**Kick-off: window cleaning robot**

Our customer is a brand that sells household machines online. It wants a corded robot that clings to a window and wets and wipes it, for people who can't reach the outside of their panes safely. We plan 30,000 a year. Ex-works cost should stay under 50 euros.

What it must do:
- Clean a square metre in 4 minutes, on upright glass, with or without a frame. It must stop by itself at a frame or an open edge.
- Wet the glass ahead of itself in both directions of travel, from at least 40 ml of water on board. Water and damp cloth together weigh 0.1 kg.
- Fit small panes: at most 280 x 280 mm, and 95 mm high so that shutters clear it. At most 1.7 kg dry, since people lean out with it in their hands.
- Run on 24 V, rated at 80 W. The adapter is chosen: 3.75 A, with a 5.5 x 2.5 mm barrel plug and locking ring.
- Stay on the glass for 15 minutes after a power cut.
- Take our 4 mm safety rope and hold a 400 N jerk on it.
- Obey one button and our stock 38 kHz infrared remote, also from below the robot.

Returns eat the margin in this trade. The boxed robot must survive a 0.8 m drop, the owner must change the cloth without tools, and spilt or sucked-in water must not reach the electronics.

We'll build it at our small-appliance moulding plant, which also has a small turning shop. Its moulds can have one slide each at most. Assembly is by hand with electric screwdrivers, so keep joints simple and plugs impossible to mix up.

## Design

**What the glass asks for**

I plan on 1.5 kg plus 0.1 kg of water and cloth, so about 16 N hangs on the pane. A wiping cloth adds perhaps 8 N of drag and the edge feelers a little more. The drive must therefore pull about 25 N uphill. I assume a grip of 0.35 on sprayed glass, so the driven surface needs at least 71 N of pressure.

A square metre in lanes of 120 mm is 8.3 m of travel. In 4 minutes that takes 35 mm/s before any turns, so I aim for 45.

**Holding on over leaks**

A small pump with a deep vacuum could hold on a small area, but one scratch or tile joint would empty it. A fan moves enough air to live with leaks, at the cost of running all the time. At 3 kPa, over about 0.039 m² inside the seal, it pulls with 118 N.

**Driving and wiping kept apart**

Two spinning pads of 140 mm would fill the allowed 280 mm and need no separate drive. But they'd have to grip through the same wet cloth that should slide, and turn against the full suction. I choose two belts inside a square ring of cloth. The belts stand 130 mm apart in a 172 mm opening, so the cloth follows them whichever way the robot leaves.

A cloth fixed to the body would take a share of the suction that changes with its thickness. Instead its carrier floats 1.5 mm each way on four springs, and a silicone lip seals it to the chassis. Carrier and feeler springs take about 13 N, which leaves 105 N for the tracks. Climbing then needs a grip of 25/105 = 0.24.

**A drive that holds without a brake**

Each track pulls 12.5 N at a pitch radius of 15.9 mm, or 0.2 N·m. A brushed 24 V motor gives 5.3 mN·m at 6,000 rpm. A 44-tooth worm stage and a 5:1 spur stage make 220:1. At an estimated 41% efficiency that gives 5.3 x 220 x 0.41 = 478 mN·m, which I rate at 0.47 N·m, and 27 rpm. One turn moves the belt 100 mm, hence 45 mm/s.

A plain spur gearbox would waste less but roll back when the current stops. The worm's lead angle of 4.4 degrees is just under the friction angle of about 4.9 degrees that its estimated 47% efficiency implies. Whether it holds while the fan shakes it is to be tested; if not, the lead angle must shrink. A ball bearing on the motor shaft's end takes its thrust both ways. At the peak of 0.8 N·m the last gear's teeth carry 0.8/0.015 = 53 N; their life is to be tested.

Turning works too: 105 N x 0.35 x 65 mm = 2.4 N·m, against an estimated 1 N·m from the cloth. Dry glass may ask 0.49 N·m of each track, slightly above its rating, for a few seconds.

The cost aim rules out encoders. Against a frame, the tracks slip at about 105 x 0.35/2 x 15.9 mm = 0.29 N·m, half as much again as in a climb, so motor current shows the frame. It also rules out a special belt: a stock T5 timing belt, 250 mm long, gets a soft TPU tread moulded over it. Its cords keep its length, so no tensioner is needed.

**Fan between the tracks, wet air kept in a duct**

The fan housing reaches 47 mm from the centre toward the tracks, and the track openings start at 52 mm. The impeller is 72 mm across and sits directly on a brushless motor. At 20,000 rpm its tip runs at 75 m/s, for an estimated 3.7 kPa, of which grille and duct take 0.7.

The exhaust is damp. Letting it into the shell would be simplest, but it would wet the boards. A closed duct takes it once round the motor, which it cools, and down through the floor. Foam gaskets seal the fan and both tracks to the chassis.

**Water in both directions**

Spray nozzles fed by the 80 ml/min pump would empty a 53 ml tank in 40 seconds. Four piezo mesh discs, two on each side, take only what they atomise, and the pump sends the rest back to the tank. A weighted pick-up tube follows the water as the robot turns.

**Edges, frames and corners**

A roller in each corner stands 1 mm outside the skirt and runs along frames. Inside it, a sprung plunger rests on the glass. Past an edge it drops 3 mm and opens a light gate. The plunger is 26.5 mm outside the cloth's opening, so more than 20 mm of cloth still seals when it has dropped. That is nearly half a second at full speed.

**Power cut and rope**

A 14.8 V, 650 mAh pack holds 9.6 Wh. At an estimated 23 W the fan runs slower and keeps 1.6 kPa, or 63 N. The tracks get about 50 N of it, which holds 17 N at a grip of 0.35; the cloth's friction comes on top.

The rope ties round a 5 mm stainless pin, held at both ends of a 5.3 mm gap. At 400 N it bends with 400 x 5.3/4 = 530 N·mm, or 43 MPa; stainless 303 yields at about 200 MPa.

**Moulds with one slide**

At 30,000 a year moulding pays for nearly every plastic piece. Shell, chassis and carrier are ABS. The track housings are PC-ABS, the wheels acetal, and the fan's cover and impeller glass-filled nylon, for heat and speed. The slide limit shapes several pieces. Both tank spigots leave one wall, so one slide forms them. The chassis spends its slide on the rope pocket and the shell on the infrared eye's hole. The shell's notch for the rope has leaning sides, so that the mould halves can shut there. Worms and pinion shafts are turned in-house; the pinions' teeth need hobbing as well.

**Leads, assembly and service**

One main board lies opposite the tank. The two atomisers at each end of the robot share a plug, and so do the two edge boards on each side. On the main board like plugs come only in pairs, and one lead of each pair is too short for the other's socket. No lead crosses a moving joint.

The track units are built first, then fan and duct go on the chassis, followed by corners, carrier, water parts, battery and board. The shell then closes the body, with eight screws from below. They pass through holes in the carrier, hidden by the cloth. The cloth itself peels off hook tape. For repair, the shell lifts far enough to reach its plugs.

**Check against the brief**

- Size: met by the robot itself, 252 x 252 mm over the rollers and 84.9 mm over the button's cover. The adapter's plug stands up from the deck; its height is to be checked.
- Mass: 1.5 kg estimated; to be weighed.
- Square metre in 4 minutes: 8.3 m at 45 mm/s takes about 185 s, which leaves 55 s for turns; to be tested.
- Stopping at frames and edges: to be tested, frames above all, since they rest on motor current and an accelerometer, with no contact switch.
- Water: about 53 ml on board, met. Wetting the glass ahead is missed: the outlets on both sides spray parallel to the glass, 31 mm above it. Such a jet passes the glass by, so outlets and discs must tilt toward it; the angle needs trials, and the room for the hoses behind them a check. The 0.1 kg is in the climbing load.
- Supply: the plug fits. With both track motors at their limit the robot draws 3.5 A. Over a leak the fan can take its driver's limit of 2.8 A instead of 2.5 A, which makes 3.8 A. That misses the adapter's 3.75 A, so the driver's limit must come down. At 3.5 A the robot takes 84 W, but only for moments, and the 80 W rating is a mean over normal use. In a climb each motor gives 5.3 x 0.2/0.47 = 2.3 mN·m, at an estimated 0.15 A instead of its limit of 0.33 A. The robot then draws 3.5 - 2 x 0.18 = 3.14 A, or 75 W; to be measured, over leaks too.
- Power cut: a safe margin on very slippery glass is missed. 9.6 Wh/23 W gives 25 minutes from new cells, or about 22 if they stop at 12.7 V; to be tested. But the tracks' 17 N at a grip of 0.35 barely exceed the 16 N that hang on the pane. A slip could hurt someone below: the pack needs a fifth cell for more vacuum, and charge for 15 minutes at it, both to be sized in a wider pack, as a hose runs just above it.
- Rope: the pin holds 400 N by calculation; the plastic round it is to be tested.
- Button and remote: provided, with a second receiver facing down the window while the robot travels sideways; range to be tested, also in a climb, when it faces sideways.
- Drop in the box: to be tested.
- Cloth without tools: met.
- Moulds: met; shell, chassis and tank have one slide each, the others none.
- Hand assembly: mostly screws, presses and glue, but tank lid, duct lid and impeller need a welding machine. Can the plant get one, or do we buy these three welded?
- Plugs: met on the main board, missed in the shell. With a plug for every lead, seven two-pin ones on the main board would fit each other's sockets, and so would five three-pin ones. Shared plugs and different pin counts leave three pairs alike: those of the motors, atomisers and edge boards. In each pair one lead is too short to swap: 131 mm where 164 are needed, 42 where 80 are, and 56 where 82 are. The leads must therefore be cut to length. The shell's two-pin and six-pin plugs also fit the motors' and atomisers' sockets, so they need other pin counts.
- Water and electronics: to be tested. The return hose passes 0.5 mm from the main board's edge, so every hose joint needs a leak test. Left open, the sound slots in the floor beside the board and the gap round the button would let water in. So a water-repellent membrane covers the slots, and a soft polyurethane film, glued to the shell, covers the button and its gap. Still open are gaps of 0.3 mm round the feelers' stems, right under the edge boards, and round the carrier's posts; they need seals.
- Cost: not costed; the 50 euros must be checked with quotes before release. Stock belt, brushed motors and missing encoders serve it.

Three more weak spots stay open until the customer has answered on them. The rollers leave a square of about 28 mm unwiped in each framed corner. With the fan off, the springs nearly carry the body, so the robot drives only with the fan on. There is no emergency stop: the button halts the tracks, and the fan goes on holding.

To do next, as the model below shows none of these yet; all hold up its release:
1. Fit the stronger battery.
2. Re-aim the spray.
3. Lower the fan driver's limit to 2.7 A, which makes 3.7 A in all.
4. Give the shell's two plugs other pin counts.
5. Seal the gaps round the feelers' stems and the carrier's posts.

design.py (build123d, millimetres) builds the pieces and their assembly, and ends with product, the parts list, where each made piece names the folder of its shop programs. Its other words: bodies: what moves as one, the first standing still; joins: how the copies of a body hold; joints: a tree, each at 0 in the pose drawn; lifted: off the floor for this move; stops: copies that meet at the end of a range; couples: gears, screws, belts and cables; rolls: how it runs on the floor; springs: their two ends; cables: drawn only; order: each copy with the way it comes from, and how far; show: about six seconds of the product at work; along: threaded on before the wire is fixed; bends: pressed aside as the other moves; in_place: wound, tied or threaded where it sits; yearly: how many are made in a year; spec: the ratings, loads, sizes and flows of such a product; drives: what moves each axis; tools: tool points with their payload. Part 1 of 3:

FILE: design.py
"""Window cleaning robot: a fan holds it on the glass, two tracks move it, a cloth wipes and four atomisers wet the way."""

import math
from functools import cache

from build123d import *


# On the window: 3 kPa inside the carrier's lip seal (0.0393 m2) pulls the body on with 118 N. Springs and plungers take 14 N of it, so the
# tracks press with 104 N and the cloth, with the vacuum under it, with 20 N. Climbing takes 25 N: a grip of 0.24 and 0.2 N m at each track.
# The cloth resists a turn with 1 N m, and the tracks have 2.4 N m for it on sprayed glass (grip 0.35); on dry glass (0.7) a turn takes 0.49 N m
# for a few seconds. Against the frame they slip at 0.29 N m or more, so their current rises by half at least.
# On the battery, down to 12.7 V, the fan keeps 14500 rpm and 1.6 kPa on 23 W, for 22 minutes: twice the weight at a grip of 0.55, 1.4 times at 0.35.

# ---- General. The glass is z = 0, and the robot travels along x.
SIDE, CORNER_R, WALL, RIB, DRAFT = 250, 10, 2.2, 1.6, 0.6
COVE_R, ROOT_R = 0.9, 0.5  # inside corners of mouldings: between walls, and at the roots of ribs and bosses
SHUT_OFF = 3.5  # the lean of edges beside which the halves of a mould shut on each other
GAP = 0.2  # round the pieces that are set into the shell
BIG, SMALL = 2.9, 2.2  # thread-forming screws
PILOT, CLEAR, BOSS = {BIG: 2.3, SMALL: 1.7}, {BIG: 3.2, SMALL: 2.5}, {BIG: 6, SMALL: 4.8}
STIFF_PILOT = 1.9  # for the small screws in PC-ABS
SIDES = (1, -1)
QUARTERS = ((1, 1), (-1, 1), (-1, -1), (1, -1))

# ---- Shell
SKIRT_Z, DECK_Z, STEP_Z, TOP_Z = 18, 52, 57, 84
SKIRT_DRAFT, EDGE_R = 1, 1
WAIST_DECK, WAIST_STEP, WAIST_TOP, FLANK_R = 54.5, 53.5, 34.5, 313.5  # half widths of the spine; radius of its flanks in plan
FLANK_AXIS = WAIST_STEP + FLANK_R
CREASE_Y, CREASE_R, RAMP_CROWN = 66, 25, 1.7
RECESS_FOOT, RECESS_HEAD, RECESS_Z = 53, 31, 35  # nozzle recess: half lengths and top
GRIP_TIP, GRIP_LOW, GRIP_HIGH, GRIP_SHOULDER, GRIP_BEND = (60.2, 74.5), 51.2, 36.8, (39.4, 43), (46, 60.5)
POCKET_X, POCKET_L, POCKET_W, POCKET_Z, POCKET_R, POCKET_BLEND = 44.2, 73, 11.8, 61, 4, 1.2
GRIP_WALL, GRIP_LAP, GRIP_EAR_Z, GRIP_EAR_T, GRIP_EAR_W, GRIP_ROOT_X, GRIP_ROOT_W, GRIP_SCREW = 1.8, 2, 68.5, 3.5, 10, 34.8, 11, (29, 22)
WINDOW_Y, WINDOW_L, WINDOW_W, WINDOW_R, WINDOW_T = 46, 41, 27, 3, 1.5
WINDOW_GATE_W, WINDOW_GATE_LAP, GATE_ROOM = 4, 1.5, 0.7  # the window's gate lies under its edge; room for a gate's vestige
LAMP_D, LAMP_Y, LAMP_X, LAMP_PITCH = 3, 54, 6.5, 8.5
LAMPS = [(LAMP_X + k * LAMP_PITCH, LAMP_Y) for k in (-1, 0, 1)]
RECEIVER_X, RECEIVER_L, RECEIVER_W = -11.5, 10.5, 7.5
GUIDE_L, GUIDE_W = 36, 9.6
BUTTON_Y, BUTTON_D, BUTTON_TRAVEL, TACT_H = -37, 22.5, 0.25, 5
CUSHION_T, CUSHION_SET = 2, 1.5  # foam, free and squeezed, that takes up tolerance under the button and over the battery
FILL, PLUG_D, PLUG_T, PLUG_SUNK, PLUG_GAP, TAB_REACH, TAB_W, TAB_LIFT = (-97, -62), 25, 2, 1.5, 1.2, 17.5, 10, 1.8
SOCKET, SOCKET_D, SOCKET_OUT, NUT_AF, NUT_T = (94.5, 68), 8, 5, 12, 2.5
EYE_Z, EYE_L, EYE_W, EYE_OUT = 45, 11, 5, 1.2
PCB_T, TOP_BOARD_Z = 1.6, 72
LAMP_BOARD, LAMP_BOARD_SCREWS = (42, 28), [(s * 16.5, WINDOW_Y - 9.5) for s in SIDES]
BUTTON_BOARD, BUTTON_BOARD_SCREWS = (42, 18), [(s * 17, BUTTON_Y) for s in SIDES]

# ---- Chassis
CHASSIS, FLOOR_Z, RIM_Z = SIDE - 2 * WALL - 1, SKIRT_Z + WALL, 26
TOWER_Z, TOWER_D, TOWER_BORE = 40, 10, 6.6
TOWERS = [(a * x, b * y) for x, y in ((80, 113.5), (114.5, 42)) for a, b in QUARTERS]
GRILLE_D, GRILLE_Z, GRILLE_HOLE, GRILLE_PITCH, GRILLE_RINGS = 70, 12, 2.6, 5.6, 5
SOUND_X, SOUND_Y, SOUND_PITCH, SOUND_L, SOUND_W, SOUND_COUNT = 109, -66, 5.5, 14, 3, 6  # slots beside the sounder, outside the seal
ROPE_Y, ROPE_Z, ROPE_W, ROPE_H, ROPE_BACK, ROPE_WALL, ROPE_PIN_D, ROPE_PIN_L = -115.5, 20, 20, 5.4, -108, 2.8, 5, 16  # for a rope of 4 mm
ROPE_PIN_Z = ROPE_Z - ROPE_H / 2 - ROPE_WALL
PORT, PORT_Z, PORT_D, TUBE_BORE, TUBE_D = (56, 0), 30, 3, 2.5, 4.5  # pressure tapping and its tube; the sensor's port is 3 across too
GASKET_T, GASKET_SET = 4, 2.7  # closed-cell EPDM foam, free and squeezed
SEAT_Z = FLOOR_Z + GASKET_SET

# ---- Cloth and its carrier
PAD_SIDE, PAD_T, PAD_NOTCH, PAD_R = 249, 8, 98, 5
OPENING, OPENING_R = 172, 5  # square, so that the cloth fits every way round
CARRIER_T, CARRIER_FLOAT = 3, 1.5
CARRIER_Z, CARRIER_RIM_Z = PAD_T + CARRIER_T, SKIRT_Z - CARRIER_FLOAT
HOOK_L, HOOK_W, HOOK_T, HOOK_AT = 140, 16, 1, 99
POSTS, POST_D, CUP_D, CUP_Z = [(a * 60, b * 111) for a, b in QUARTERS], 6.4, 11.4, 27
SEAL_SIDE, SEAL_R, SEAL_FOOT, SEAL_FOOT_H, SEAL_GROOVE = 204, 30, 2.6, 2, 2.3  # the middle line of the seal's foot, and its groove
SEAL_WALL, SEAL_WALL_Z = 3.4, 13  # the chassis' wall that the lip wipes: its outer face lies this far inside that line
LIP_T, LIP_BITE, LIP_Z = 0.7, 0.35, 16.3
EXHAUST_NOTCH = (-70, -26)  # in the carrier's rim
CARRIER_SPRING = dict(wire=0.6, outer=10, active_coils=5, free_length=22, fitted_length=CUP_Z - 2 - CARRIER_Z)

# ---- Corners
CORNER_AT, ROLLER_D, ROLLER_NECK_D, ROLLER_RIM_Z, ROLLER_FLARE_Z, FOOT_Z = 112.5, 27, 25, 4.5, 7.5, 1.5
CORNERS = [(a * CORNER_AT, b * CORNER_AT) for a, b in QUARTERS]
JOURNAL_D, BRACKET_BORE, BRACKET_SCREW_R, FOOT_D, FOOT_T, ROLLER_Z = 21, 11.8, 8.1, 23.4, 1.8, 3.6
PLUNGER_D, PLUNGER_OUT, PLUNGER_IN, PLUNGER_CONE, PLUNGER_SEAT, STEM_D, STEM_Z = 9.5, 3, 1, 4, 4.2, 2.4, 26.5
COLLAR_D, COLLAR_T, COLLAR_FLAT = 11.2, 1.2, 5  # the flat keeps the gate's vestige off the bracket's bore
PLUNGER_SPRING = dict(wire=0.35, outer=5, active_coils=12, free_length=23, fitted_length=SKIRT_Z - PLUNGER_SEAT)
EDGE_BOARD_Z, EDGE_BOARD, EDGE_BOARD_SCREWS = 29.2, (-5, 23, -8, 8), [(12, s * 4.8) for s in SIDES]

# ---- Track units. In a unit x runs along the track, y up from the axles, z outward from the belt's middle.
TRACK_Y, AXLE_Z, AXLE_X, AXLE_D, AXLE_L, AXLE_FROM = 65, 20, 37.5, 5, 28, -10.9
DRIVE_AXLE_D = 4.97  # 5 e8, to run in the bushes
BELT_W, BELT_PITCH, WHEEL_TEETH, BELT_TOOTH, BELT_CORE, TREAD_RIB = 18, 5, 20, 1.2, 1, 2  # a T5 belt, whose cords lie on the pitch line
PITCH_R = BELT_PITCH * WHEEL_TEETH / math.tau
WHEEL_R, FLANGE_R, FLANGE_Z, FLANGE_T, HUB_D, RIM_BORE, SPOKES, SPOKE_T, BAY_R = 15.5, 17.3, 9.2, 1.4, 9, 25, 8, 1, 0.8
TOOTH_DRAFT, TOOTH_COVE_R = 0.52, 0.35  # the teeth are rounded into the flange as far as the belt's edge leaves room
WHEEL_BORE, IDLER_BORE = 4.9, 5.1
SPUR_M, PINION_TEETH, GEAR_TEETH, SPUR_SHIFT, PINION_TIP_D, GEAR_W, BACKLASH = 0.6, 10, 50, 0.4, 7.5, 5.8, 0.08
GEAR_Z = FLANGE_Z + FLANGE_T
SPUR_CENTRES, PINION_ANGLE = SPUR_M * (PINION_TEETH + GEAR_TEETH) / 2, 112.5
PINION = (AXLE_X + SPUR_CENTRES * math.cos(math.radians(PINION_ANGLE)), SPUR_CENTRES * math.sin(math.radians(PINION_ANGLE)))
WORM_M, WORM_D, WORM_L, WORM_HUB_D, WORM_HUB_L, WORM_WHEEL_TEETH, WORM_WHEEL_W = 0.5, 6.5, 11, 4.8, 5, 44, 4
LEAD_ANGLE = math.degrees(math.atan(WORM_M / WORM_D))
WORM_WHEEL_D = WORM_M * WORM_WHEEL_TEETH / math.cos(math.radians(LEAD_ANGLE))
PINION_TURN = (PINION_ANGLE + 180 + 180 / PINION_TEETH) % (360 / PINION_TEETH)  # a gap faces the gear's tooth
WORM_X = PINION[0] - math.radians((PINION_TURN - 90 + 180 / WORM_WHEEL_TEETH) % (360 / WORM_WHEEL_TEETH) - 180 / WORM_WHEEL_TEETH) * WORM_WHEEL_D / 2
WORM_Y = PINION[1] + (WORM_WHEEL_D + WORM_D) / 2
WORM_NOSE_D, WORM_NOSE_L, BEARING_D, BEARING_W = 3.6, 3, 6, 3  # a ball bearing 692 on the shaft's end takes the worm's thrust both ways
BEARING_X = WORM_X + WORM_L / 2 + WORM_NOSE_L
WELL_R, WELL_LOW, COVER_Z, FRAME_Z, PLATE = 21.5, -15, -10.5, 17, 2
FRAME_BACK = FRAME_Z + PLATE
LEDGE_X, LEDGE_W, LEDGE_Y = 66, 4.4, SEAT_Z - AXLE_Z
LOOP_SCREWS, EAR_SCREWS, SCREW_SUNK = [(0, 8.5), (0, -8.5)], [(s * 56.5, 21.5) for s in SIDES], 3
EAR_D, EAR_PILOT_D, EAR_PILOT_H = 7.2, 4.2, 1.5  # the cover's pilot beside the drive wheel keeps the axle's bushes in line
FAR_SLOT = 0.4  # the far pilot's seat, and the idler pin's in the cover, are this much longer than wide: they take up the scatter of shrinkage
LUG_Y, LUG_OUT, LUG_X, LUG_W = 10, 8.2, (50, 55), 9  # LUG_X: on the cover, on the frame
MOTOR_D, MOTOR_FLAT, MOTOR_L, MOTOR_X, MOTOR_NOSE, MOTOR_TAIL, MOTOR_SHAFT = 24.2, 18.3, 30.8, 15, 8, 6.2, 2
WORM_Z = FRAME_BACK + MOTOR_FLAT / 2
CASE_X, CASE_TOP, BRIDGE_W = 45, 40, 10
CASE_SCREWS = [(CASE_X + 2, 34), (MOTOR_X - 2, 10), (MOTOR_X - MOTOR_L - 6.3, 31)]
SHAFT_D, SHAFT_END_D, SHAFT_FLAT, SHAFT_FLAT_Z, SHAFT_STEP_Z, SHAFT_END_Z = 4, 3, 3.6, 23, 33, 37
BUSH_AXLE, BUSH_SHAFT, BUSH_END = (5, 9, 5), (4, 8, 4), (3, 6, 4)  # bore, outside, length
BUSH_SEAT = 0.99  # of the outside; each bush is also shut in between its seat's floor and a hub

# ---- Fan
IMPELLER_D, EYE_D, BLADES, BLADE_T, BLADE_SWEEP, SHROUD_Z, DISC_Z, DISC_T = 72, 31.4, 9, 1.2, 62, 27.6, 34, 1.4
VOLUTE_FROM, VOLUTE_TO, TONGUE_ANGLE, OUTLET_X, VOLUTE_Z, INLET_D = 38, 45.5, -42, 36, 36.6, 28
FAN_SCREW_ANGLES, FAN_WALL = (-15, 50, 130, 205), 1.8
FAN_MOTOR_Z, FAN_MOTOR_D, FAN_MOTOR_L, FAN_SHAFT_D, FAN_PCD = 42, 36, 27, 6, 25
FAN_SEAT_D, FAN_SEAT_FLAT, FAN_HUB_Z, FAN_STUD_L = 4, 3.6, 28.6, 5.5  # the shaft's flatted seat, and the M3 stud below the hub
FAN_HUB_WEB, FAN_STUD_HOLE, BALANCE_W, BALANCE_H = 0.7, 3.2, 2.5, 0.7

# ---- Exhaust duct. The wet air goes up through the fan's cover, once round the motor, over the right track and down through the floor.
DUCT_D, DUCT_Z, DUCT_TOP, DUCT_WALL, DUCT_FOOT_Z = 67, 51, 63, 1.6, 19
DUCT_INLET, CHIMNEY = (13, DUCT_D / 2, -47, 0), (-52, -26.5, -120, -105)
DUCT_WAY = [(-DUCT_D / 2, 0), (-DUCT_D / 2, -36), (CHIMNEY[0], -76), (CHIMNEY[0], CHIMNEY[2]), (CHIMNEY[1], CHIMNEY[2]), (CHIMNEY[1], -76), (-5, -26)]
DUCT_KNEE_Y, DUCT_SLOPE, DUCT_SCREW_R, DUCT_SCREW_ANGLES, MOTOR_GASKET_T = -103.5, 0.5, 38, (15, 165), 2
FAN_COVER_TOP = VOLUTE_Z + PLATE

# ---- Water
JET_Y, JET_Z, JET_D, JET_MOUTH, DOME_D, TAIL_Z = 16.5, 31, 3.8, 5, 2.2, 44
PANEL_X, PANEL_T, PANEL_OUT, PANEL_HALF = 120.6, 1.6, 124.2, 56
PANEL_TOP, TONGUE_L, TONGUE_Z, TONGUE_TOP = 47, 4.2, -1.9, 31  # a tongue at each end slides into the chassis
DISC_D, DISC_FREE_D, MESH_T, WET_GASKET_T, WET_GASKET_SET = 16, 13.6, 0.6, 1.5, 1.25  # a disc hangs by its rim between two gaskets of 40 Shore A
CHAMBER_L, CHAMBER_W, CHAMBER_DEEP, CHANNEL_W, CHAMBER_SCREW_Y, CHAMBER_SCREW_RISE = 64, 20, 2.4, 1.2, 27.5, 6
SPIGOT_D, SPIGOT_BORE, SPIGOT_L, SPIGOT_RISE, HOSE_BORE, HOSE_D, HOSE_BEND = 3.5, 1.5, 5, 3, 2.5, 5, 6.5  # thick-walled hose, which takes these bends without a kink
TANK, TANK_TOP, TANK_WALL, NECK_D, NECK_BORE = (-116.5, -68, -103.5, -48), 47, 1.8, 19, 16
NECK_GASKET_T, PICKUP_D, PICKUP_BORE, PICKUP_L, PICKUP_IN, CLUNK_D, CLUNK_L = 2, 2, 1, 42, 5, 6, 10
TANK_SCREWS, TANK_VENT = [(-63.5, -97), (-104, -43.5)], (-78, -90)
TANK_PORTS = [(-75.5, 26), (-92, 40)]  # outlet and return: x and z
PUMP, PUMP_W, PUMP_HEAD, PUMP_L, PUMP_PORT = (-80, -16), 17, 14, 38, 4.5
SADDLE_Y, SADDLE_SPAN, STRAP_W, STRAP_EAR_W, STRAP_Z = 10, 15, 13, 10, 28

# ---- Battery and main board
BATTERY, BATTERY_W, BATTERY_L, BATTERY_H, STRAP_SPAN = (-91, 76), 30, 54, 24, 21.5
BOARD, BOARD_Z = (63, 99, -100, 40), 26.5
BOARD_SCREWS = [(x, y) for x in (70, 95.5) for y in (-96.5, -30, 36.5)]
SENSOR, SENSOR_H, SENSOR_PORT = (70, 0), 3.3, 6
BOARD_TOP, INNER_ROW, OUTER_ROW = BOARD_Z + PCB_T, 66.8, 95.2
SERIES = {"PH": (2, 4.5, 6, 8), "XH": (2.5, 5.8, 7, 9.8)}  # JST plugs: pitch, width, height of the socket, height when mated
CONNECTORS = {  # on the main board: series, pins, x, y, turn. Like plugs come only in pairs, and one lead of each pair is too short for the other's socket
    "supply": ("XH", 4, 82.7, 35.5, 0), "battery": ("XH", 3, INNER_ROW, 26, 90), "fan": ("XH", 5, INNER_ROW, -51, 90),
    "left motor": ("PH", 2, INNER_ROW, 15, 90), "right motor": ("PH", 2, INNER_ROW, -64, 90), "pump": ("XH", 2, INNER_ROW, -72, 90),
    "button": ("PH", 4, INNER_ROW, -38, 90), "lamps": ("PH", 7, INNER_ROW, -16, 90), "eye": ("PH", 5, OUTER_ROW, 7.5, 90),
    "front jets": ("PH", 6, OUTER_ROW, -7, 90), "rear jets": ("PH", 6, INNER_ROW, -84, 90),
    "left edges": ("PH", 8, OUTER_ROW, 23, 90), "right edges": ("PH", 8, OUTER_ROW, -82, 90)}
EDGE_PLUG, LAMP_PLUG, BUTTON_PLUG = (19, 0), (0, -8), (9.5, 0)  # on the small boards
GATE_L, GATE_W, GATE_H, GATE_SLOT, GATE_DEEP = 6.4, 3, 5.4, 3, 4


# ---------------------------------------------------------------- sketches and features
def oblong(x0, x1, y0, y1, r=0.0):
    with BuildSketch() as s:
        with Locations(((x0 + x1) / 2, (y0 + y1) / 2)):
            RectangleRounded(abs(x1 - x0), abs(y1 - y0), r) if r else Rectangle(abs(x1 - x0), abs(y1 - y0))
    return s.sketch


def tiles(length, width, r=0.0, places=((0, 0),)):
    with BuildSketch() as s:
        with Locations(*places):
            RectangleRounded(length, width, r) if r else Rectangle(length, width)
    return s.sketch


def discs(d, places=((0, 0),)):
    with BuildSketch() as s:
        with Locations(*places):
            Circle(d / 2)
    return s.sketch


def slots(length, width, places=((0, 0),), turn=0):
    with BuildSketch() as s:
        with Locations(*places):
            SlotOverall(length, width, rotation=turn)
    return s.sketch


def outline(points, r=0.0):
    turning = sum(a[0] * b[1] - b[0] * a[1] for a, b in zip(points, [*points[1:], points[0]]))
    with BuildSketch() as s:
        Polygon(*(points if turning > 0 else points[::-1]), align=None)
        if r:
            fillet(s.vertices(), r)
    return s.sketch


def polar(r, angle, centre=(0, 0)):
    return centre[0] + r * math.cos(math.radians(angle)), centre[1] + r * math.sin(math.radians(angle))


def ring_of(r, count, start=0.0):
    return [polar(r, start + 360 * k / count) for k in range(count)]


def prisms(sketch, z0, z1, lean=DRAFT):
    """The sketch's faces, drawn from z0 up or down to z1; they narrow on the way by the draft."""
    way = Vector(0, 0, abs(z1 - z0))
    faces = [f if f.normal_at().Z > 0 else -f for f in sketch.faces()]
    solids = [Solid.extrude_taper(f, way, lean) if lean else Solid.extrude(f, way) for f in faces]
    return [Pos(0, 0, z0) * (s if z1 > z0 else s.mirror(Plane.XY)) for s in solids]


def rise(sketch, z0, z1, lean=DRAFT, on=Plane.XY):
    """A drafted extrusion, added to the piece in hand."""
    add([on * s for s in prisms(sketch, z0, z1, lean)])


def sink(sketch, z0, z1, lean=DRAFT, on=Plane.XY, r=0.0):
    """A drafted pocket or hole whose mouth is at z0; r rounds its floor into its walls."""
    add([on * (s.fillet(r, level(s.edges(), z1)) if r else s) for s in prisms(sketch, z0, z1, lean)], mode=Mode.SUBTRACT)


def level(edges, z):
    return edges.filter_by_position(Axis.Z, z - 0.01, z + 0.01)


def blend(piece, z, r=ROOT_R):
    """Rounds the roots of the last feature, which stands on the face at that height."""
    fillet(level(piece.edges(Select.LAST), z), r)


def blend_within(patch, wall, z0, z1):
    """Rounds the root of a wall that runs on to the edge of its plate, as far as the patch reaches."""
    way = math.copysign(1, z1 - z0)
    with BuildPart(mode=Mode.PRIVATE) as foot:
        rise(tiles(SIDE, SIDE), z0, z0 - way, 0)
        rise(wall, z0, z1)
        blend(foot, z0)
    add(foot.part & prisms(patch, z0, z0 + way, 0)[0])


def slant(height, angle=DRAFT):
    return height * math.tan(math.radians(angle))


def lathe(points, places=((0, 0),), mode=Mode.ADD):
    """A profile of (radius, z), revolved about upright axes."""
    solid = Solid.revolve(Plane.XZ * outline(points).face(), 360, Axis.Z)
    add([Pos(*p) * solid for p in places], mode=mode)


def pilot_holes(places, screw, mouth, floor, d=None):
    """Cored holes for thread-forming screws, with a lead-in."""
    r, way = (d or PILOT[screw]) / 2, math.copysign(1, floor - mouth)
    lathe([(0, mouth), (r + 0.3, mouth), (r, mouth + way * 0.3), (r - abs(floor - mouth) / 100, floor), (0, floor)], places, Mode.SUBTRACT)


def screw_bosses(places, screw, root, tip, floor=None, d=None, blend_into=None):
    rise(discs(BOSS[screw] + abs(tip - root) / 50, places), root, tip)
    if blend_into:
        blend(blend_into, root)
    pilot_holes(places, screw, tip, root if floor is None else floor, d)


def spigots(places, root, tip, through, on=Plane.XY, from_tip=False, d=SPIGOT_D, bore=SPIGOT_BORE):
    """Hose spigots with a tapered nose; the bore runs on to 'through', and is cored from there or from the tip."""
    way, r = math.copysign(1, tip - root), d / 2
    nose = Solid.revolve(Plane.XZ * outline([(0, root), (r + 0.05, root), (r, tip - way * 0.8), (r - 0.2, tip), (0, tip)]).face(), 360, Axis.Z)
    add([on * Pos(*p) * nose for p in places])
    sink(discs(bore, places), *((tip, through) if from_tip else (through, tip)), on=on)


def gear_outline(module, teeth, shift=0.0, helix=0.0, tip_d=None):
    """Involute teeth of 20 degrees; a tooth points along +x."""
    pitch = module * teeth / 2 / math.cos(math.radians(helix))
    pressure = math.atan(math.tan(math.radians(20)) / math.cos(math.radians(helix)))
    base, tip, root = pitch * math.cos(pressure), tip_d / 2 if tip_d else pitch + module * (1 + shift), pitch - module * (1.25 - shift)
    involute = lambda a: math.tan(a) - a
    thick = module * (math.pi / 2 + 2 * shift * math.tan(math.radians(20))) - BACKLASH
    half = lambda r: math.degrees(thick / (module * teeth) + involute(pressure) - involute(math.acos(min(base / r, 1))))
    low = max(base, root)
    flank, edges = (low, (low + tip) / 2, tip), []
    for k in range(teeth):
        a = 360 * k / teeth
        up, down = [polar(r, a - half(r)) for r in flank], [polar(r, a + half(r)) for r in flank[::-1]]
        edges += [Edge.make_three_point_arc(*up), Edge.make_line(up[-1], down[0]), Edge.make_three_point_arc(*down)]
        gap = [down[-1], *([polar(root, a + half(low)), polar(root, a + 360 / teeth - half(low))] if low > root else []), polar(low, a + 360 / teeth - half(low))]
        edges += [Edge.make_line(p, q) for p, q in zip(gap, gap[1:])]
    return Face(Wire(edges))


ALONG_Y = Plane((0, 0, 0), x_dir=(-1, 0, 0), z_dir=(0, 1, 0))  # sketches of (-x, z), drawn along +y


# ---------------------------------------------------------------- shell and trim
@cache
def skin(inset=0.0, foot=SKIRT_Z):
    """The outer body, or the room that lies 'inset' under it."""
    lean = math.tan(math.radians(SKIRT_DRAFT))
    half, end = SIDE / 2 - inset + (SKIRT_Z - foot) * lean, SIDE / 2 + 1
    ramp = (TOP_Z - STEP_Z) / (SIDE / 2 - CREASE_Y)
    flank, band = (WAIST_STEP - WAIST_TOP) / (TOP_Z - STEP_Z), (WAIST_DECK - WAIST_STEP) / (STEP_Z - DECK_Z)
    on_ramp = lambda y, crown=0.0: (y, TOP_Z - (y - CREASE_Y) * ramp - inset * math.hypot(1, ramp) + crown)
    crease = CREASE_Y - inset * (math.hypot(1, ramp) - 1) / ramp
    knee = STEP_Z - inset * (math.hypot(1, flank) - math.hypot(1, band)) / (flank - band)
    scoop = lambda z, slope: (FLANK_R + (z - STEP_Z) * slope + inset * math.hypot(1, slope), z)
    with BuildPart() as body:
        rise(tiles(2 * half, 2 * half, max(CORNER_R - inset, 1)), foot, TOP_Z + 2, SKIRT_DRAFT)
        with BuildSketch(Plane.YZ) as profile:
            with BuildLine():
                arc = ThreePointArc(on_ramp(crease), on_ramp((crease + end) / 2, RAMP_CROWN), on_ramp(end))
                Polyline(arc @ 1, (end, foot - 1), (0, foot - 1), (0, TOP_Z - inset), arc @ 0)
            make_face()
            fillet(profile.vertices().sort_by_distance(on_ramp(crease))[0], CREASE_R - inset)
            mirror(about=Plane.YZ)
        extrude(amount=SIDE, both=True, mode=Mode.INTERSECT)
        lathe([(0, DECK_Z - inset), scoop(DECK_Z - inset, band), scoop(knee, flank), scoop(TOP_Z + 3, flank), (0, TOP_Z + 3)], [(FLANK_AXIS, 0)], Mode.SUBTRACT)
        split(bisect_by=Plane.YZ)
        mirror(about=Plane.YZ)
    return body.part


def grip_outline(grow=0.0):
    flip = lambda p: (p[0], -p[1])
    with BuildSketch() as s:
        with BuildLine():
            ThreePointArc(flip(GRIP_TIP), (GRIP_LOW, 0), GRIP_TIP)
            ThreePointArc(GRIP_TIP, GRIP_BEND, GRIP_SHOULDER)
            ThreePointArc(GRIP_SHOULDER, (GRIP_HIGH, 0), flip(GRIP_SHOULDER))
            ThreePointArc(flip(GRIP_SHOULDER), flip(GRIP_BEND), flip(GRIP_TIP))
        make_face()
        fillet(s.vertices().group_by(Axis.X)[-1], 1.2)
        if grow:
            offset(amount=grow)
    return s.sketch


def pocket_outline(grow=0.0):
    r = FLANK_AXIS - POCKET_X
    turn = math.degrees((POCKET_L - POCKET_W) / 2 / r)
    with BuildSketch() as s:
        SlotArc(Edge.make_three_point_arc(*[polar(r, 180 + k * turn, (FLANK_AXIS, 0)) for k in (-1, 0, 1)]), POCKET_W + 2 * grow)
    return s.sketch


def finger_pocket(grow=0.0):
    with BuildPart() as pocket:
        rise(pocket_outline(grow), TOP_Z, POCKET_Z - grow, 1)
        fillet(pocket.faces().sort_by(Axis.Z)[0].edges(), POCKET_R + grow)
    return pocket.part


def recess_outline(grow=0.0):
    """The nozzle recess, as (y, z)."""
    run = (RECESS_FOOT - RECESS_HEAD) / (RECESS_Z - SKIRT_Z)
    foot, head = RECESS_FOOT + grow * math.hypot(1, run), RECESS_HEAD + grow * (math.hypot(1, run) - run)
    return outline([(-foot, SKIRT_Z), (foot, SKIRT_Z), (head, RECESS_Z + grow), (-head, RECESS_Z + grow)])


def plug_outline(grow=0.0):
    return discs(PLUG_D + 2 * grow) + oblong(0, TAB_REACH + grow, -TAB_W / 2 - grow, TAB_W / 2 + grow, 2 + grow)


def rope_notch():
    low, high, head = SKIRT_Z - 5, ROPE_Z + ROPE_H / 2 + 0.5, ROPE_W / 2 + 0.5
    foot = head + slant(high - low, SHUT_OFF)
    return outline([(-foot, low), (foot, low), (head, high), (-head, high)], 2)


def make_top_shell():
    ceiling, under_deck, wall_y = TOP_Z - WALL, DECK_Z - WALL, SIDE / 2 - WALL
    with BuildPart() as shell:
        add(skin())
        deck_edges = [e for e in shell.edges().filter_by_position(Axis.Z, DECK_Z - 0.01, DECK_Z + 0.01) if max(abs(e.center().X), abs(e.center().Y)) > SIDE / 2 - CORNER_R]
        fillet(deck_edges, EDGE_R)
        fillet(level(shell.edges(), DECK_Z).sort_by(SortBy.LENGTH)[-2:], ROOT_R)  # at the foot of the spine
        room = skin(WALL, SKIRT_Z - 2)
        room = room.fillet(COVE_R, [e for e in room.edges() if e.center().Z > STEP_Z + WALL and abs(e.center().X) > WAIST_TOP / 2])  # under the spine's ridges
        coves = [e for e in level(room.edges(), under_deck) + room.edges().filter_by(Axis.X) if e.center().Z > SKIRT_Z and max(abs(e.center().X), abs(e.center().Y)) > SIDE / 2 - CORNER_R]
        add(room.fillet(COVE_R, coves), mode=Mode.SUBTRACT)  # rounded where decks and ramps meet the skirt
        # bosses and seats
        screw_bosses(TOWERS, BIG, under_deck, TOWER_Z, blend_into=shell)
        screw_bosses(GRIP_SCREWS, BIG, ceiling, GRIP_EAR_Z + GRIP_EAR_T, blend_into=shell)
        screw_bosses(BUTTON_BOARD_SCREWS, SMALL, ceiling, TOP_BOARD_Z + PCB_T, blend_into=shell)
        rise(tiles(WINDOW_L + 4, WINDOW_W + 4, WINDOW_R + 2, [(0, WINDOW_Y)]), ceiling, ceiling - WINDOW_T)
        screw_bosses(LAMP_BOARD_SCREWS, SMALL, ceiling - WINDOW_T, TOP_BOARD_Z + PCB_T, blend_into=shell)
        rise(Pos(*FILL) * plug_outline(PLUG_GAP + 1.8), under_deck, under_deck - PLUG_SUNK)
        add(prisms(tiles(1.9, 12, 0, [(0, ROPE_Y - 3)]), STEP_Z + 10, ROPE_PIN_Z + ROPE_PIN_L + 0.2)[0] & skin(WALL / 2))  # keeps the rope pin down
        # openings
        window = grip_outline(GAP)
        sink(window + Rot(0, 0, 180) * window, STEP_Z - 2, TOP_Z, 0)
        sink(tiles(WINDOW_L + 2 * GAP, WINDOW_W + 2 * GAP, WINDOW_R + GAP, [(0, WINDOW_Y)]), TOP_Z, TOP_Z - WINDOW_T)
        sink(tiles(WINDOW_GATE_W + 2, 2 * WINDOW_GATE_LAP, 1, [(0, WINDOW_Y - WINDOW_W / 2 + WINDOW_GATE_LAP - 0.1)]), TOP_Z - WINDOW_T, TOP_Z - WINDOW_T - GATE_ROOM)
        sink(tiles(GUIDE_L + 2 * GATE_ROOM, GUIDE_W + 2 * GAP, 1, [(0, LAMP_Y)]), TOP_Z, ceiling - WINDOW_T, 0)
        sink(discs(BUTTON_D + 0.5, [(0, BUTTON_Y)]), TOP_Z, ceiling, 0)
        sink(Pos(*FILL) * plug_outline(PLUG_GAP), DECK_Z, DECK_Z - PLUG_SUNK)
        sink(discs(NECK_D + 0.6, [FILL]) + discs(SOCKET_D + 0.3, [SOCKET]), DECK_Z, under_deck - PLUG_SUNK, 0)
        sink(recess_outline(), -SIDE, SIDE, 0, Plane.YZ)
        sink(slots(EYE_L + 2 * GAP, EYE_W + 2 * GAP, [(0, EYE_Z)]), SIDE / 2, wall_y - 1, 0, ALONG_Y)
        sink(rope_notch(), SIDE / 2, wall_y - 1, 0, Plane.XZ)
    return shell.part


def grip_root(y, x0, x1):
    """A block as wide as the root of an ear, whose sides lean out toward the top."""
    high = TOP_Z - GRIP_EAR_Z
    sections = ((GRIP_EAR_Z, 0, GRIP_ROOT_W / 2), (TOP_Z, slant(high), GRIP_ROOT_W / 2 + slant(high, SHUT_OFF)))
    return Solid.make_loft([Pos(shift, y, z) * oblong(x0, x1, -half, half).face().outer_wire() for z, shift, half in sections])


def make_grip():
    with BuildPart() as lap:  # lies behind the edge of the shell's opening
        rise(grip_outline(GRIP_LAP), STEP_Z - 1, TOP_Z)
        add(finger_pocket(GRIP_WALL))
        add(skin(WALL), mode=Mode.INTERSECT)
    with BuildPart() as grip:
        rise(grip_outline(), STEP_Z - 1, TOP_Z, 0.52)
        add(skin(), mode=Mode.INTERSECT)
        add(lap.part)
        add(skin(WALL + 1.2) - finger_pocket(GRIP_WALL), mode=Mode.SUBTRACT)
        back = max((f for f in grip.faces() if f.inner_wires() and f.normal_at().Z < 0), key=lambda f: f.area)
        fillet(back.inner_wires()[0].edges(), COVE_R)  # behind the pocket
        screws = [(GRIP_SCREW[0], s * GRIP_SCREW[1]) for s in SIDES]
        rise(tiles(16, GRIP_EAR_W, 3, [(x + 4, y) for x, y in screws]) & oblong(0, GRIP_ROOT_X + 1, -SIDE, SIDE), GRIP_EAR_Z, GRIP_EAR_Z + GRIP_EAR_T, 0)
        for _, y in screws:
            add(grip_root(y, GRIP_ROOT_X, GRIP_ROOT_X + 4) & skin(WALL))
        sink(discs(CLEAR[BIG], screws), GRIP_EAR_Z, GRIP_EAR_Z + GRIP_EAR_T, 0)
        add(finger_pocket(), mode=Mode.SUBTRACT)
        flank = max((f for f in grip.faces() if f.inner_wires() and f.normal_at().Z > 0), key=lambda f: f.area)
        fillet(flank.inner_wires()[0].edges(), POCKET_BLEND)
    return grip.part


def lamp_faces(grow=0.0):
    return discs(LAMP_D + 2 * grow, [(x, 0) for x, _ in LAMPS]) + tiles(RECEIVER_L + 2 * grow, RECEIVER_W + 2 * grow, 0.5 + grow, [(RECEIVER_X, 0)])


def make_window():
    with BuildPart() as window:
        rise(tiles(WINDOW_L, WINDOW_W, WINDOW_R), 0, WINDOW_T)
        chamfer(window.faces().sort_by(Axis.Z)[-1].edges(), 0.3)
        sink(Pos(0, LAMP_Y - WINDOW_Y) * lamp_faces(0.1), 0, WINDOW_T, 0)
    return window.part


def make_light_guide():
    """Leads the three lamps' light out, and the remote's light in."""
    pipe_end = TOP_BOARD_Z + PCB_T + 1.6 - (TOP_Z - WINDOW_T)
    with BuildPart() as guide:
        rise(tiles(GUIDE_L, GUIDE_W, 1), 0, -1.4)
        rise(lamp_faces(), 0, WINDOW_T)
        rise(discs(LAMP_D, [(x, 0) for x, _ in LAMPS]), -1.4, pipe_end, 1)
    return guide.part


def make_button():
    r, stem = BUTTON_D / 2, TOP_BOARD_Z + PCB_T + TACT_H + CUSHION_SET - TOP_Z
    with BuildPart() as button:
        lathe([(0, 0.4), (r - 0.5, 0.4), (r, -0.1), (r, -WALL), (r + 1.6, -WALL), (r + 1.6, -WALL - 1.2), (r - 1.4, -WALL - 1.2), (r - 1.6, -1.4), (1.6, -1.4), (1.5, stem), (0, stem)])
    return button.part


def make_fill_plug():
    r, root = NECK_BORE / 2, PLUG_D / 2
    with BuildPart() as plug:
        lathe([(0, 0), (root, 0), (root - 0.02, PLUG_T - 0.4), (root - 0.4, PLUG_T), (0, PLUG_T)])
        # the tab bends up out of the recess, so that a nail goes under it
        side = outline([(r, 0), (root + 0.5, 0), (TAB_REACH + 0.5, TAB_LIFT + 0.2), (TAB_REACH + 0.5, TAB_LIFT + PLUG_T - 0.2), (root, PLUG_T - 0.4), (r, PLUG_T - 0.4)])
        add(Plane.XZ * prisms(side, -TAB_W, TAB_W, 0)[0] & prisms(oblong(0, TAB_REACH, -TAB_W / 2, TAB_W / 2, 2), -1, 5, 0)[0])
        neck = LID_Z - (DECK_Z - PLUG_SUNK)
        lathe([(r - 2, 0), (r + 0.25, 0), (r + 0.25, neck), (r + 0.55, neck - 0.5), (r + 0.55, neck - 0.9), (r - 0.6, neck - 2.2), (r - 1.8, neck - 2.2)])  # its bead catches under the lid
    return plug.part


def make_eye_lens():
    """The second infrared eye looks down the window at the user; z points out of the shell."""
    with BuildPart() as lens:
        rise(slots(EYE_L, EYE_W), 0, WALL + EYE_OUT)
        fillet(lens.faces().sort_by(Axis.Z)[-1].edges(), 1.2)
        rise(tiles(EYE_L + 4, EYE_W + 4, 2), 0, -1.2)
        sink(slots(EYE_L - 2.6, EYE_W - 2.6), -1.2, WALL + EYE_OUT - 1.4)
    return lens.part


# ---------------------------------------------------------------- where things stand
UNITS = [Rot(0, 0, turn) * Pos(0, -TRACK_Y, AXLE_Z) * Rot(90, 0, 0) for turn in (180, 0)]  # left and right track
NOZZLES = [Rot(0, 0, turn) * Plane.YZ.offset(PANEL_X).location for turn in (0, 180)]
BRACKETS = [Pos(x, y) * Rot(0, 0, math.degrees(math.atan2(y, x))) for x, y in CORNERS]
EDGE_BOARDS = [Pos(x, y, EDGE_BOARD_Z) * Rot(0, 0, 180 * (x > 0)) for x, y in CORNERS]
LUGS = [(s * LUG_X[0], LUG_Y, COVER_Z - PLATE - LUG_OUT) for s in SIDES] + [(s * LUG_X[1], LUG_Y, FRAME_BACK + LUG_OUT) for s in SIDES]


def spot(place, *point):
    return tuple((place * Pos(*point)).position)


def volute_r(angle):
    return VOLUTE_FROM + (VOLUTE_TO - VOLUTE_FROM) * (angle - TONGUE_ANGLE) / (270 - TONGUE_ANGLE)


TRACK_SCREWS = [spot(unit, *lug)[:2] for unit in UNITS for lug in LUGS]
FAN_SCREWS = [polar(volute_r(a) + 6.5, a) for a in FAN_SCREW_ANGLES]
BRACKET_SCREWS = [spot(place, 0, s * BRACKET_SCREW_R)[:2] for place in BRACKETS for s in SIDES]
EDGE_SCREWS = [spot(place, *p)[:2] for place in EDGE_BOARDS for p in EDGE_BOARD_SCREWS]
STRAP_SCREWS = [(BATTERY[0] + s * STRAP_SPAN, BATTERY[1]) for s in SIDES] + [(PUMP[0] + s * SADDLE_SPAN, SADDLE_Y) for s in SIDES]
GRIP_SCREWS = [(a * GRIP_SCREW[0], b * GRIP_SCREW[1]) for a, b in QUARTERS]
HOOKS = [Rot(0, 0, turn) * Pos(0, HOOK_AT, PAD_T) for turn in (0, 90, 180, 270)]
LID_Z = TANK_TOP - TANK_WALL


# ---------------------------------------------------------------- chassis, carrier and cloth
def track_opening(grow=0.0):
    """In the chassis, for the left track."""
    half = AXLE_X + WELL_R + PLATE + 0.4 + grow
    return oblong(-half, half, TRACK_Y + COVER_Z - PLATE - 0.4 - grow, TRACK_Y + FRAME_BACK + 0.4 + grow, 0.8 + grow)


def rope_pocket():
    """Its round back leads a rope that is pushed in on one side of the pin out again on the other."""
    r = ROPE_W / 2
    centre, far = ROPE_BACK - r, -SIDE / 2 - 25
    plan = discs(ROPE_W, [(0, centre)]) + outline([(-r, centre), (r, centre), (r + 1, far), (-r - 1, far)])
    wedge = Plane.XZ * prisms(tiles(2 * ROPE_W, ROPE_H + 0.6, 0, [(0, ROPE_Z)]), -far, -ROPE_BACK - 1)[0]
    return prisms(plan, ROPE_Z - ROPE_H, ROPE_Z + ROPE_H, 0)[0] & wedge


def chimney_outline(inset=0.0):
    x0, x1, y0, y1 = CHIMNEY
    return oblong(x0 + inset, x1 - inset, y0 + inset, y1 - inset, 4 - inset)

def make_chassis():
    half, r = CHASSIS / 2, CORNER_R - WALL - 0.4
    grille = [p for k in range(1, GRILLE_RINGS + 1) for p in ring_of(k * GRILLE_PITCH, 6 * k)]
    dish, lug_z = GRILLE_D / 2, AXLE_Z + LUG_Y
    with BuildPart() as chassis:
        rise(tiles(CHASSIS, CHASSIS, r), SKIRT_Z, RIM_Z, SKIRT_DRAFT)
        sink(tiles(CHASSIS - 3.6, CHASSIS - 3.6, r - 1.8), RIM_Z, FLOOR_Z)
        sink(tiles(8, 2 * PANEL_HALF + 0.8, 0, [(s * half, 0) for s in SIDES]), RIM_Z, FLOOR_Z)
        # slots for the nozzle panels' tongues; beyond them the rim is rounded into the floor, but for the heads of the brackets' screws
        inner, end = PANEL_X + TONGUE_Z - 0.1, PANEL_HALF + TONGUE_L + 0.2
        for a, b in QUARTERS:
            cheeks = oblong(a * (inner - RIB), a * (half - 0.2), b * (PANEL_HALF - 3), b * (end + RIB))
            rise(cheeks - oblong(a * inner, a * (inner + PANEL_T + 0.2), 0, b * end) - oblong(a * (inner + 1), a * SIDE, 0, b * (PANEL_HALF + 0.5)), FLOOR_Z, TONGUE_TOP)
        feet = [e for e in level(chassis.edges(), FLOOR_Z) if abs(e.center().Y) > end + 2 * RIB]
        fillet(feet, COVE_R)
        sink(discs(BOSS[SMALL], BRACKET_SCREWS), RIM_Z, FLOOR_Z)
        # the seal's wall, ribs under the floor against the vacuum, and the inlet dish
        rise(seal_line(-SEAL_WALL) - seal_line(-SEAL_WALL - RIB), SKIRT_Z, SEAL_WALL_Z)
        blend(chassis, SKIRT_Z)
        chamfer(chassis.faces().sort_by(Axis.Z)[0].outer_wire().edges(), 0.8)
        rise(tiles(RIB, OPENING - 8, 0, [(s * LEDGE_X, 0) for s in SIDES]), SKIRT_Z, SKIRT_Z - 4.5)
        rise(tiles(2 * LEDGE_X, RIB, 0, [(0, s * 47) for s in SIDES]), SKIRT_Z, SKIRT_Z - 4.5)
        lathe([(0, SKIRT_Z), (dish + 0.5, SKIRT_Z), (dish, GRILLE_Z + 1), (dish - 1, GRILLE_Z), (0, GRILLE_Z)])
        fillet([e for e in level(chassis.edges(), SKIRT_Z) if max(abs(e.center().X), abs(e.center().Y)) < OPENING / 2], ROOT_R)
        sink(discs(GRILLE_D - 3.4), FLOOR_Z, GRILLE_Z + PLATE, 4, r=COVE_R)
        # screw wells for the shell, and spring cups for the carrier
        lathe([(0, FLOOR_Z), (TOWER_D / 2 + 0.3, FLOOR_Z), (TOWER_D / 2, TOWER_Z + 1.5), (3.7, TOWER_Z + 1.5), (3.2, TOWER_Z), (0, TOWER_Z)], TOWERS)
        blend(chassis, FLOOR_Z)
        sink(discs(TOWER_BORE + 0.4, TOWERS), SKIRT_Z, TOWER_Z - PLATE, r=ROOT_R)
        rise(discs(CUP_D + 3.6, POSTS), FLOOR_Z, CUP_Z)
        blend(chassis, FLOOR_Z)
        sink(discs(CUP_D, POSTS), SKIRT_Z, CUP_Z - PLATE, r=ROOT_R)
        sink(discs(CLEAR[BIG], TOWERS), TOWER_Z, TOWER_Z - PLATE, 0)
        sink(discs(POST_D + 0.6, POSTS), CUP_Z, CUP_Z - PLATE, 0)
        # corner seats
        lathe([(3.6, SKIRT_Z), (BRACKET_BORE / 2 - 0.15, SKIRT_Z), (BRACKET_BORE / 2 - 0.5, SKIRT_Z - 1.2), (3.9, SKIRT_Z - 1.2)], CORNERS)
        sink(discs(STEM_D + 0.6, CORNERS) + discs(CLEAR[SMALL], BRACKET_SCREWS), FLOOR_Z, SKIRT_Z, 0)
        # posts
        screw_bosses(TRACK_SCREWS, BIG, FLOOR_Z, lug_z, blend_into=chassis)
        screw_bosses(FAN_SCREWS, BIG, FLOOR_Z, VOLUTE_Z - PLATE, blend_into=chassis)
        screw_bosses(TANK_SCREWS, BIG, FLOOR_Z, LID_Z, FLOOR_Z + 2, blend_into=chassis)
        screw_bosses(BOARD_SCREWS, SMALL, FLOOR_Z, BOARD_Z, blend_into=chassis)
        screw_bosses(EDGE_SCREWS, SMALL, FLOOR_Z, EDGE_BOARD_Z)
        screw_bosses(STRAP_SCREWS, SMALL, FLOOR_Z, STRAP_Z, blend_into=chassis)
        # ribs that locate the battery and the pump
        rise(tiles(14, RIB, 0, [(BATTERY[0] + 6, BATTERY[1] + s * (BATTERY_L / 2 + 1.1)) for s in SIDES]), FLOOR_Z, RIM_Z)
        rise(tiles(4, RIB, 0, [(PUMP[0], PUMP[1] - 1), (PUMP[0], PUMP[1] + PUMP_L + 1)]), FLOOR_Z, RIM_Z)
        # pressure tapping
        rise(discs(PORT_D + 2, [PORT]), FLOOR_Z, PORT_Z - SPIGOT_L)
        spigots([PORT], PORT_Z - SPIGOT_L, PORT_Z, SKIRT_Z, d=PORT_D, bore=SPIGOT_BORE - 0.1)
        # rope anchor: a closed pocket that holds the pin at both ends, level with the floor, which so takes a fall in its own plane
        housing = slots(2 * ROPE_W, ROPE_W + 2 * WALL, [(0, ROPE_BACK + WALL - ROPE_W)], 90) & oblong(-SIDE, SIDE, 0.8 - half, 0)
        rise(housing, FLOOR_Z, RIM_Z)
        rise(housing, SKIRT_Z, ROPE_PIN_Z)
        rise(discs(ROPE_PIN_D + 4.4, [(0, ROPE_Y)]), RIM_Z, ROPE_PIN_Z + ROPE_PIN_L - 1)
        add(rope_pocket(), mode=Mode.SUBTRACT)
        seat((0, ROPE_Y), ROPE_PIN_D - 0.05, ROPE_PIN_Z + ROPE_PIN_L - 1, ROPE_PIN_Z)
        # openings for tracks, air and sound
        sink(slots(SOUND_L, SOUND_W, [(SOUND_X, SOUND_Y - k * SOUND_PITCH) for k in range(SOUND_COUNT)]), FLOOR_Z, SKIRT_Z, 0)
        sink(discs(GRILLE_HOLE, grille), GRILLE_Z + PLATE, GRILLE_Z, 0)
        sink(track_opening() + Rot(0, 0, 180) * track_opening() + chimney_outline(DUCT_WALL), FLOOR_Z, SKIRT_Z, 0)
        sink(chimney_outline(0.2), RIM_Z, DUCT_FOOT_Z, 0)
    return chassis.part


def pad_outline(grow=0.0):
    h, n = PAD_SIDE / 2 + grow, PAD_NOTCH + grow
    return outline([p for a, b in QUARTERS for p in [(a * h, b * n), (a * n, b * n), (a * n, b * h)][:: a * b]], PAD_R + grow)


def opening(grow=0.0):
    return tiles(OPENING + 2 * grow, OPENING + 2 * grow, OPENING_R + grow)


def seal_line(grow=0.0):
    return tiles(SEAL_SIDE + 2 * grow, SEAL_SIDE + 2 * grow, SEAL_R + grow)


def make_pad_carrier():
    groove, groove_top, top = SEAL_GROOVE / 2, CARRIER_Z + SEAL_FOOT_H, CUP_Z + CARRIER_FLOAT
    with BuildPart() as carrier:
        rise(pad_outline(-0.5), PAD_T, CARRIER_RIM_Z)
        sink(pad_outline(-2.3), CARRIER_RIM_Z, CARRIER_Z, r=COVE_R)
        # rim, ribs, posts and seats
        rise(opening(1.8), CARRIER_Z, CARRIER_RIM_Z)
        blend(carrier, CARRIER_Z, COVE_R)
        sink(opening(), CARRIER_RIM_Z, PAD_T)
        rise(seal_line(groove + RIB) - seal_line(-groove - RIB), CARRIER_Z, groove_top, 0)
        blend(carrier, CARRIER_Z)
        sink(seal_line(groove) - seal_line(-groove), groove_top, CARRIER_Z, 0)
        for turn in (0, 90, 180, 270):
            x0, x1 = SEAL_SIDE / 2 + groove + 0.5, PAD_SIDE / 2 - 1.5
            rise(Rot(0, 0, turn) * tiles(x1 - x0, RIB, 0, [((x0 + x1) / 2, y) for y in (-72, -24, 24, 72)]), CARRIER_Z, groove_top, 0)
        sink(oblong(*EXHAUST_NOTCH, -SIDE, 4 - PAD_SIDE / 2), CARRIER_RIM_Z, CARRIER_Z)
        rise(discs(POST_D + 0.3, POSTS), CARRIER_Z, top)
        blend(carrier, CARRIER_Z)
        pilot_holes(POSTS, BIG, top, CARRIER_Z)
        sink(discs(TOWER_BORE + 0.4, TOWERS), CARRIER_Z, PAD_T, 0)
        for place in HOOKS:
            sink(tiles(HOOK_L + 1, HOOK_W + 1, 2), 0, HOOK_T, on=Plane(place))
    return carrier.part


def flat(sketch, thickness):
    """A piece that is cut from sheet."""
    with BuildPart() as piece:
        extrude(sketch, amount=thickness)
    return piece.part


def make_cloth():
    return flat(pad_outline() - opening(), PAD_T)


def make_hook_tape():
    return flat(tiles(HOOK_L, HOOK_W, 2), HOOK_T / 2)


def make_carrier_seal():
    """Solid silicone, greased. The room's air presses its lip on the chassis' wall, at any height of the carrier. It lies near the middle of the cloth's band, so the tracks get most of the suction."""
    foot, root, tip, across = SEAL_FOOT / 2, CARRIER_Z + SEAL_FOOT_H, -SEAL_WALL - LIP_BITE, 1.4 * LIP_T
    section = [(-foot, CARRIER_Z), (foot, CARRIER_Z), (foot, root), (across + 0.6 - foot, root), (tip + across - 0.3, LIP_Z), (tip, LIP_Z), (tip, LIP_Z - 0.4), (0.3 - foot, root + 0.2), (-foot, root)]
    run = SEAL_SIDE / 2 - SEAL_R
    face = Plane.XZ * outline([(SEAL_R + u, z) for u, z in section]).face()
    with BuildPart() as seal:
        with PolarLocations(0, 4):
            add([Pos(run, run) * Solid.revolve(face, 90, Axis.Z), Pos(run, -run) * Solid.extrude(face, (0, 2 * run, 0))])
    return seal.part


def make_track_gasket():
    return flat(track_opening(LEDGE_W - 0.4) - track_opening(), GASKET_T)


def make_fan_gasket():
    return flat(discs(GRILLE_D + 8) - discs(GRILLE_D - 2), GASKET_T)


def coil(spring):
    return flat(discs(spring["outer"]) - discs(spring["outer"] - 2 * spring["wire"]), spring["fitted_length"])


def make_carrier_spring():
    return coil(CARRIER_SPRING)


def make_plunger_spring():
    return coil(PLUNGER_SPRING)


# ---------------------------------------------------------------- corners
def make_corner_roller():
    """Its flared rim runs on the window's frame, and hides the bracket's foot."""
    r, neck, bore, well, top = ROLLER_D / 2, ROLLER_NECK_D / 2, JOURNAL_D / 2 + 0.25, FOOT_D / 2 + 0.4, SKIRT_Z - 0.4
    with BuildPart() as roller:
        with BuildSketch(Plane.XZ):
            with BuildLine():
                flare = RadiusArc((r - 0.05, ROLLER_RIM_Z), (neck, ROLLER_FLARE_Z), 5.5)
                Polyline(flare @ 1, (neck - 0.12, top - 0.4), (neck - 0.45, top), (bore + 0.15, top), (bore - 0.14, top - 0.4), (bore, ROLLER_Z), (well, ROLLER_Z), (well + 0.05, FOOT_Z), (r, FOOT_Z), flare @ 0)
            make_face()
        revolve(axis=Axis.Z)
    return roller.part


def make_corner_bracket():
    r, journal, floor = FOOT_D / 2, JOURNAL_D / 2, FOOT_Z + FOOT_T
    with BuildPart() as bracket:
        lathe([(0, FOOT_Z), (r - 0.6, FOOT_Z), (r, FOOT_Z + 0.6), (r, floor), (journal, floor), (journal - 0.15, SKIRT_Z - 0.4), (journal - 0.5, SKIRT_Z), (0, SKIRT_Z)])
        sink(discs(BRACKET_BORE), SKIRT_Z, floor)
        sink(discs(PLUNGER_D + 0.5), floor, FOOT_Z, 0)
        pilot_holes([(0, s * BRACKET_SCREW_R) for s in SIDES], SMALL, SKIRT_Z, floor + 3)
        with BuildSketch(mode=Mode.PRIVATE) as cores:
            for turn in (0, 180):
                SlotArc(Edge.make_three_point_arc(*[polar(BRACKET_SCREW_R, turn + a) for a in (-62, 0, 62)]), 1.9)
        sink(cores.sketch, SKIRT_Z, floor + 1)
    return bracket.part


def make_edge_plunger():
    """Its cone is 1 taller than its drop, so it climbs back onto the glass at 44 degrees, on squeezed treads too."""
    r, collar, shoulder = PLUNGER_D / 2, FOOT_Z + FOOT_T + PLUNGER_OUT, SKIRT_Z - PLUNGER_IN
    with BuildPart() as plunger:
        with BuildSketch(Plane.XZ):
            with BuildLine():
                dome = RadiusArc((0, 0), (1, 0.4), -1.45)
                Polyline(dome @ 1, (r - 0.05, PLUNGER_CONE), (r, collar), (COLLAR_D / 2, collar), (COLLAR_D / 2, collar + COLLAR_T), (2.95, collar + COLLAR_T), (2.8, PLUNGER_SEAT), (1.8, PLUNGER_SEAT),
                         (1.65, shoulder), (STEM_D / 2 + 0.1, shoulder), (STEM_D / 2, STEM_Z - 0.3), (STEM_D / 2 - 0.3, STEM_Z), (0, STEM_Z), (0, 0))
            make_face()
        revolve(axis=Axis.Z)
        split(bisect_by=Plane.YZ.offset(COLLAR_FLAT), keep=Keep.BOTTOM)
    return plunger.part


# ---------------------------------------------------------------- track unit
AXLES = [(s * AXLE_X, 0) for s in SIDES]
HUB_FROM, HUB_TO = COVER_Z - 0.6 + BUSH_AXLE[2] + 0.2, FRAME_Z + 0.6 - BUSH_AXLE[2] - 0.2


def well_outline(grow=0.0):
    r = WELL_R + grow
    return slots(2 * (AXLE_X + r), 2 * r) & oblong(-SIDE, SIDE, WELL_LOW, SIDE)


def end_ledges():
    inner = AXLE_X + WELL_R + 0.5
    return tiles(LEDGE_X - inner, WALL, 0, [(s * (LEDGE_X + inner) / 2, LEDGE_Y + WALL / 2) for s in SIDES])


def ears(neck):
    """The two screw bosses outside the well, each on a neck that points to its axle."""
    x, y = EAR_SCREWS[0]
    lean = math.degrees(math.atan2(y, x - AXLE_X))
    necks = [Pos(s * x, y) * Rot(0, 0, 90 - s * (90 - lean)) * oblong(-6, 0, -neck / 2, neck / 2) for s in SIDES]
    return discs(EAR_D, EAR_SCREWS) + necks


def frame_outline():
    """The well with its ledges and ears, rounded where they leave it."""
    with BuildSketch() as s:
        add(well_outline(PLATE) + end_ledges() + ears(RIB))
        fillet([v for v in s.vertices() if v.Y > 0 and AXLE_X + 1 < abs(v.X) and math.hypot(abs(v.X) - AXLE_X, v.Y) < WELL_R + PLATE + 0.01], ROOT_R)
    return s.sketch


def mounting_lugs(x, root, way):
    """Slotted lugs, for screws that go down into the chassis."""
    tip = root + way * (LUG_OUT + 4)
    rise(tiles(LUG_W, PLATE + 0.2, 0, [(s * x, LUG_Y + PLATE / 2) for s in SIDES]), root, tip)
    rise(tiles(RIB, 8, 0, [(s * (x - LUG_W / 2 + RIB / 2), LUG_Y + 4) for s in SIDES]), root, root + way * 4)
    sink(slots(12 + CLEAR[BIG], CLEAR[BIG], [(s * x, -(root + way * (LUG_OUT + 6))) for s in SIDES], 90), LUG_Y - 1, LUG_Y + PLATE + 1, 0, Plane((0, 0, 0), x_dir=(1, 0, 0), z_dir=(0, 1, 0)))


def case_outline(inset=0.0):
    return oblong(MOTOR_X + 0.1 + inset, CASE_X - inset, LEDGE_Y + inset, CASE_TOP - inset, 3 - inset)


def rear_wall():
    back = MOTOR_X - MOTOR_L - 0.1
    return oblong(back - PLATE, back, WORM_Y - 6, WORM_Y + 6)


def motor_seats():
    """Half-round seats for the bosses at both ends of the motor."""
    ends = ((MOTOR_NOSE, MOTOR_X + 3), (MOTOR_TAIL, MOTOR_X - MOTOR_L - 2.4))
    return [Plane.YZ * prisms(discs(d + 0.1, [(WORM_Y, WORM_Z)]), MOTOR_X - MOTOR_L / 2, end, 0)[0] for d, end in ends]


def bearing_pillow(outside, way):
    """Half of the seat of the worm's bearing, with a shoulder on each side of the outer ring; it is cored out from the outside."""
    r = BEARING_D / 2
    rise(oblong(BEARING_X - 1.3, CASE_X - 0.8, WORM_Y - r - 1.5, WORM_Y + r + 1.5), outside + way, WORM_Z)
    sink(oblong(BEARING_X + 0.2, CASE_X - 1.8, WORM_Y - r, WORM_Y + r), outside, WORM_Z - way * (r + 1.5))
    sink(discs(BEARING_D, [(WORM_Y, WORM_Z)]), BEARING_X - 0.03, BEARING_X + BEARING_W + 0.03, 0, Plane.YZ)
    sink(discs(BEARING_D - 1.2, [(WORM_Y, WORM_Z)]), BEARING_X - 2, BEARING_X + BEARING_W + 0.7, 0, Plane.YZ)
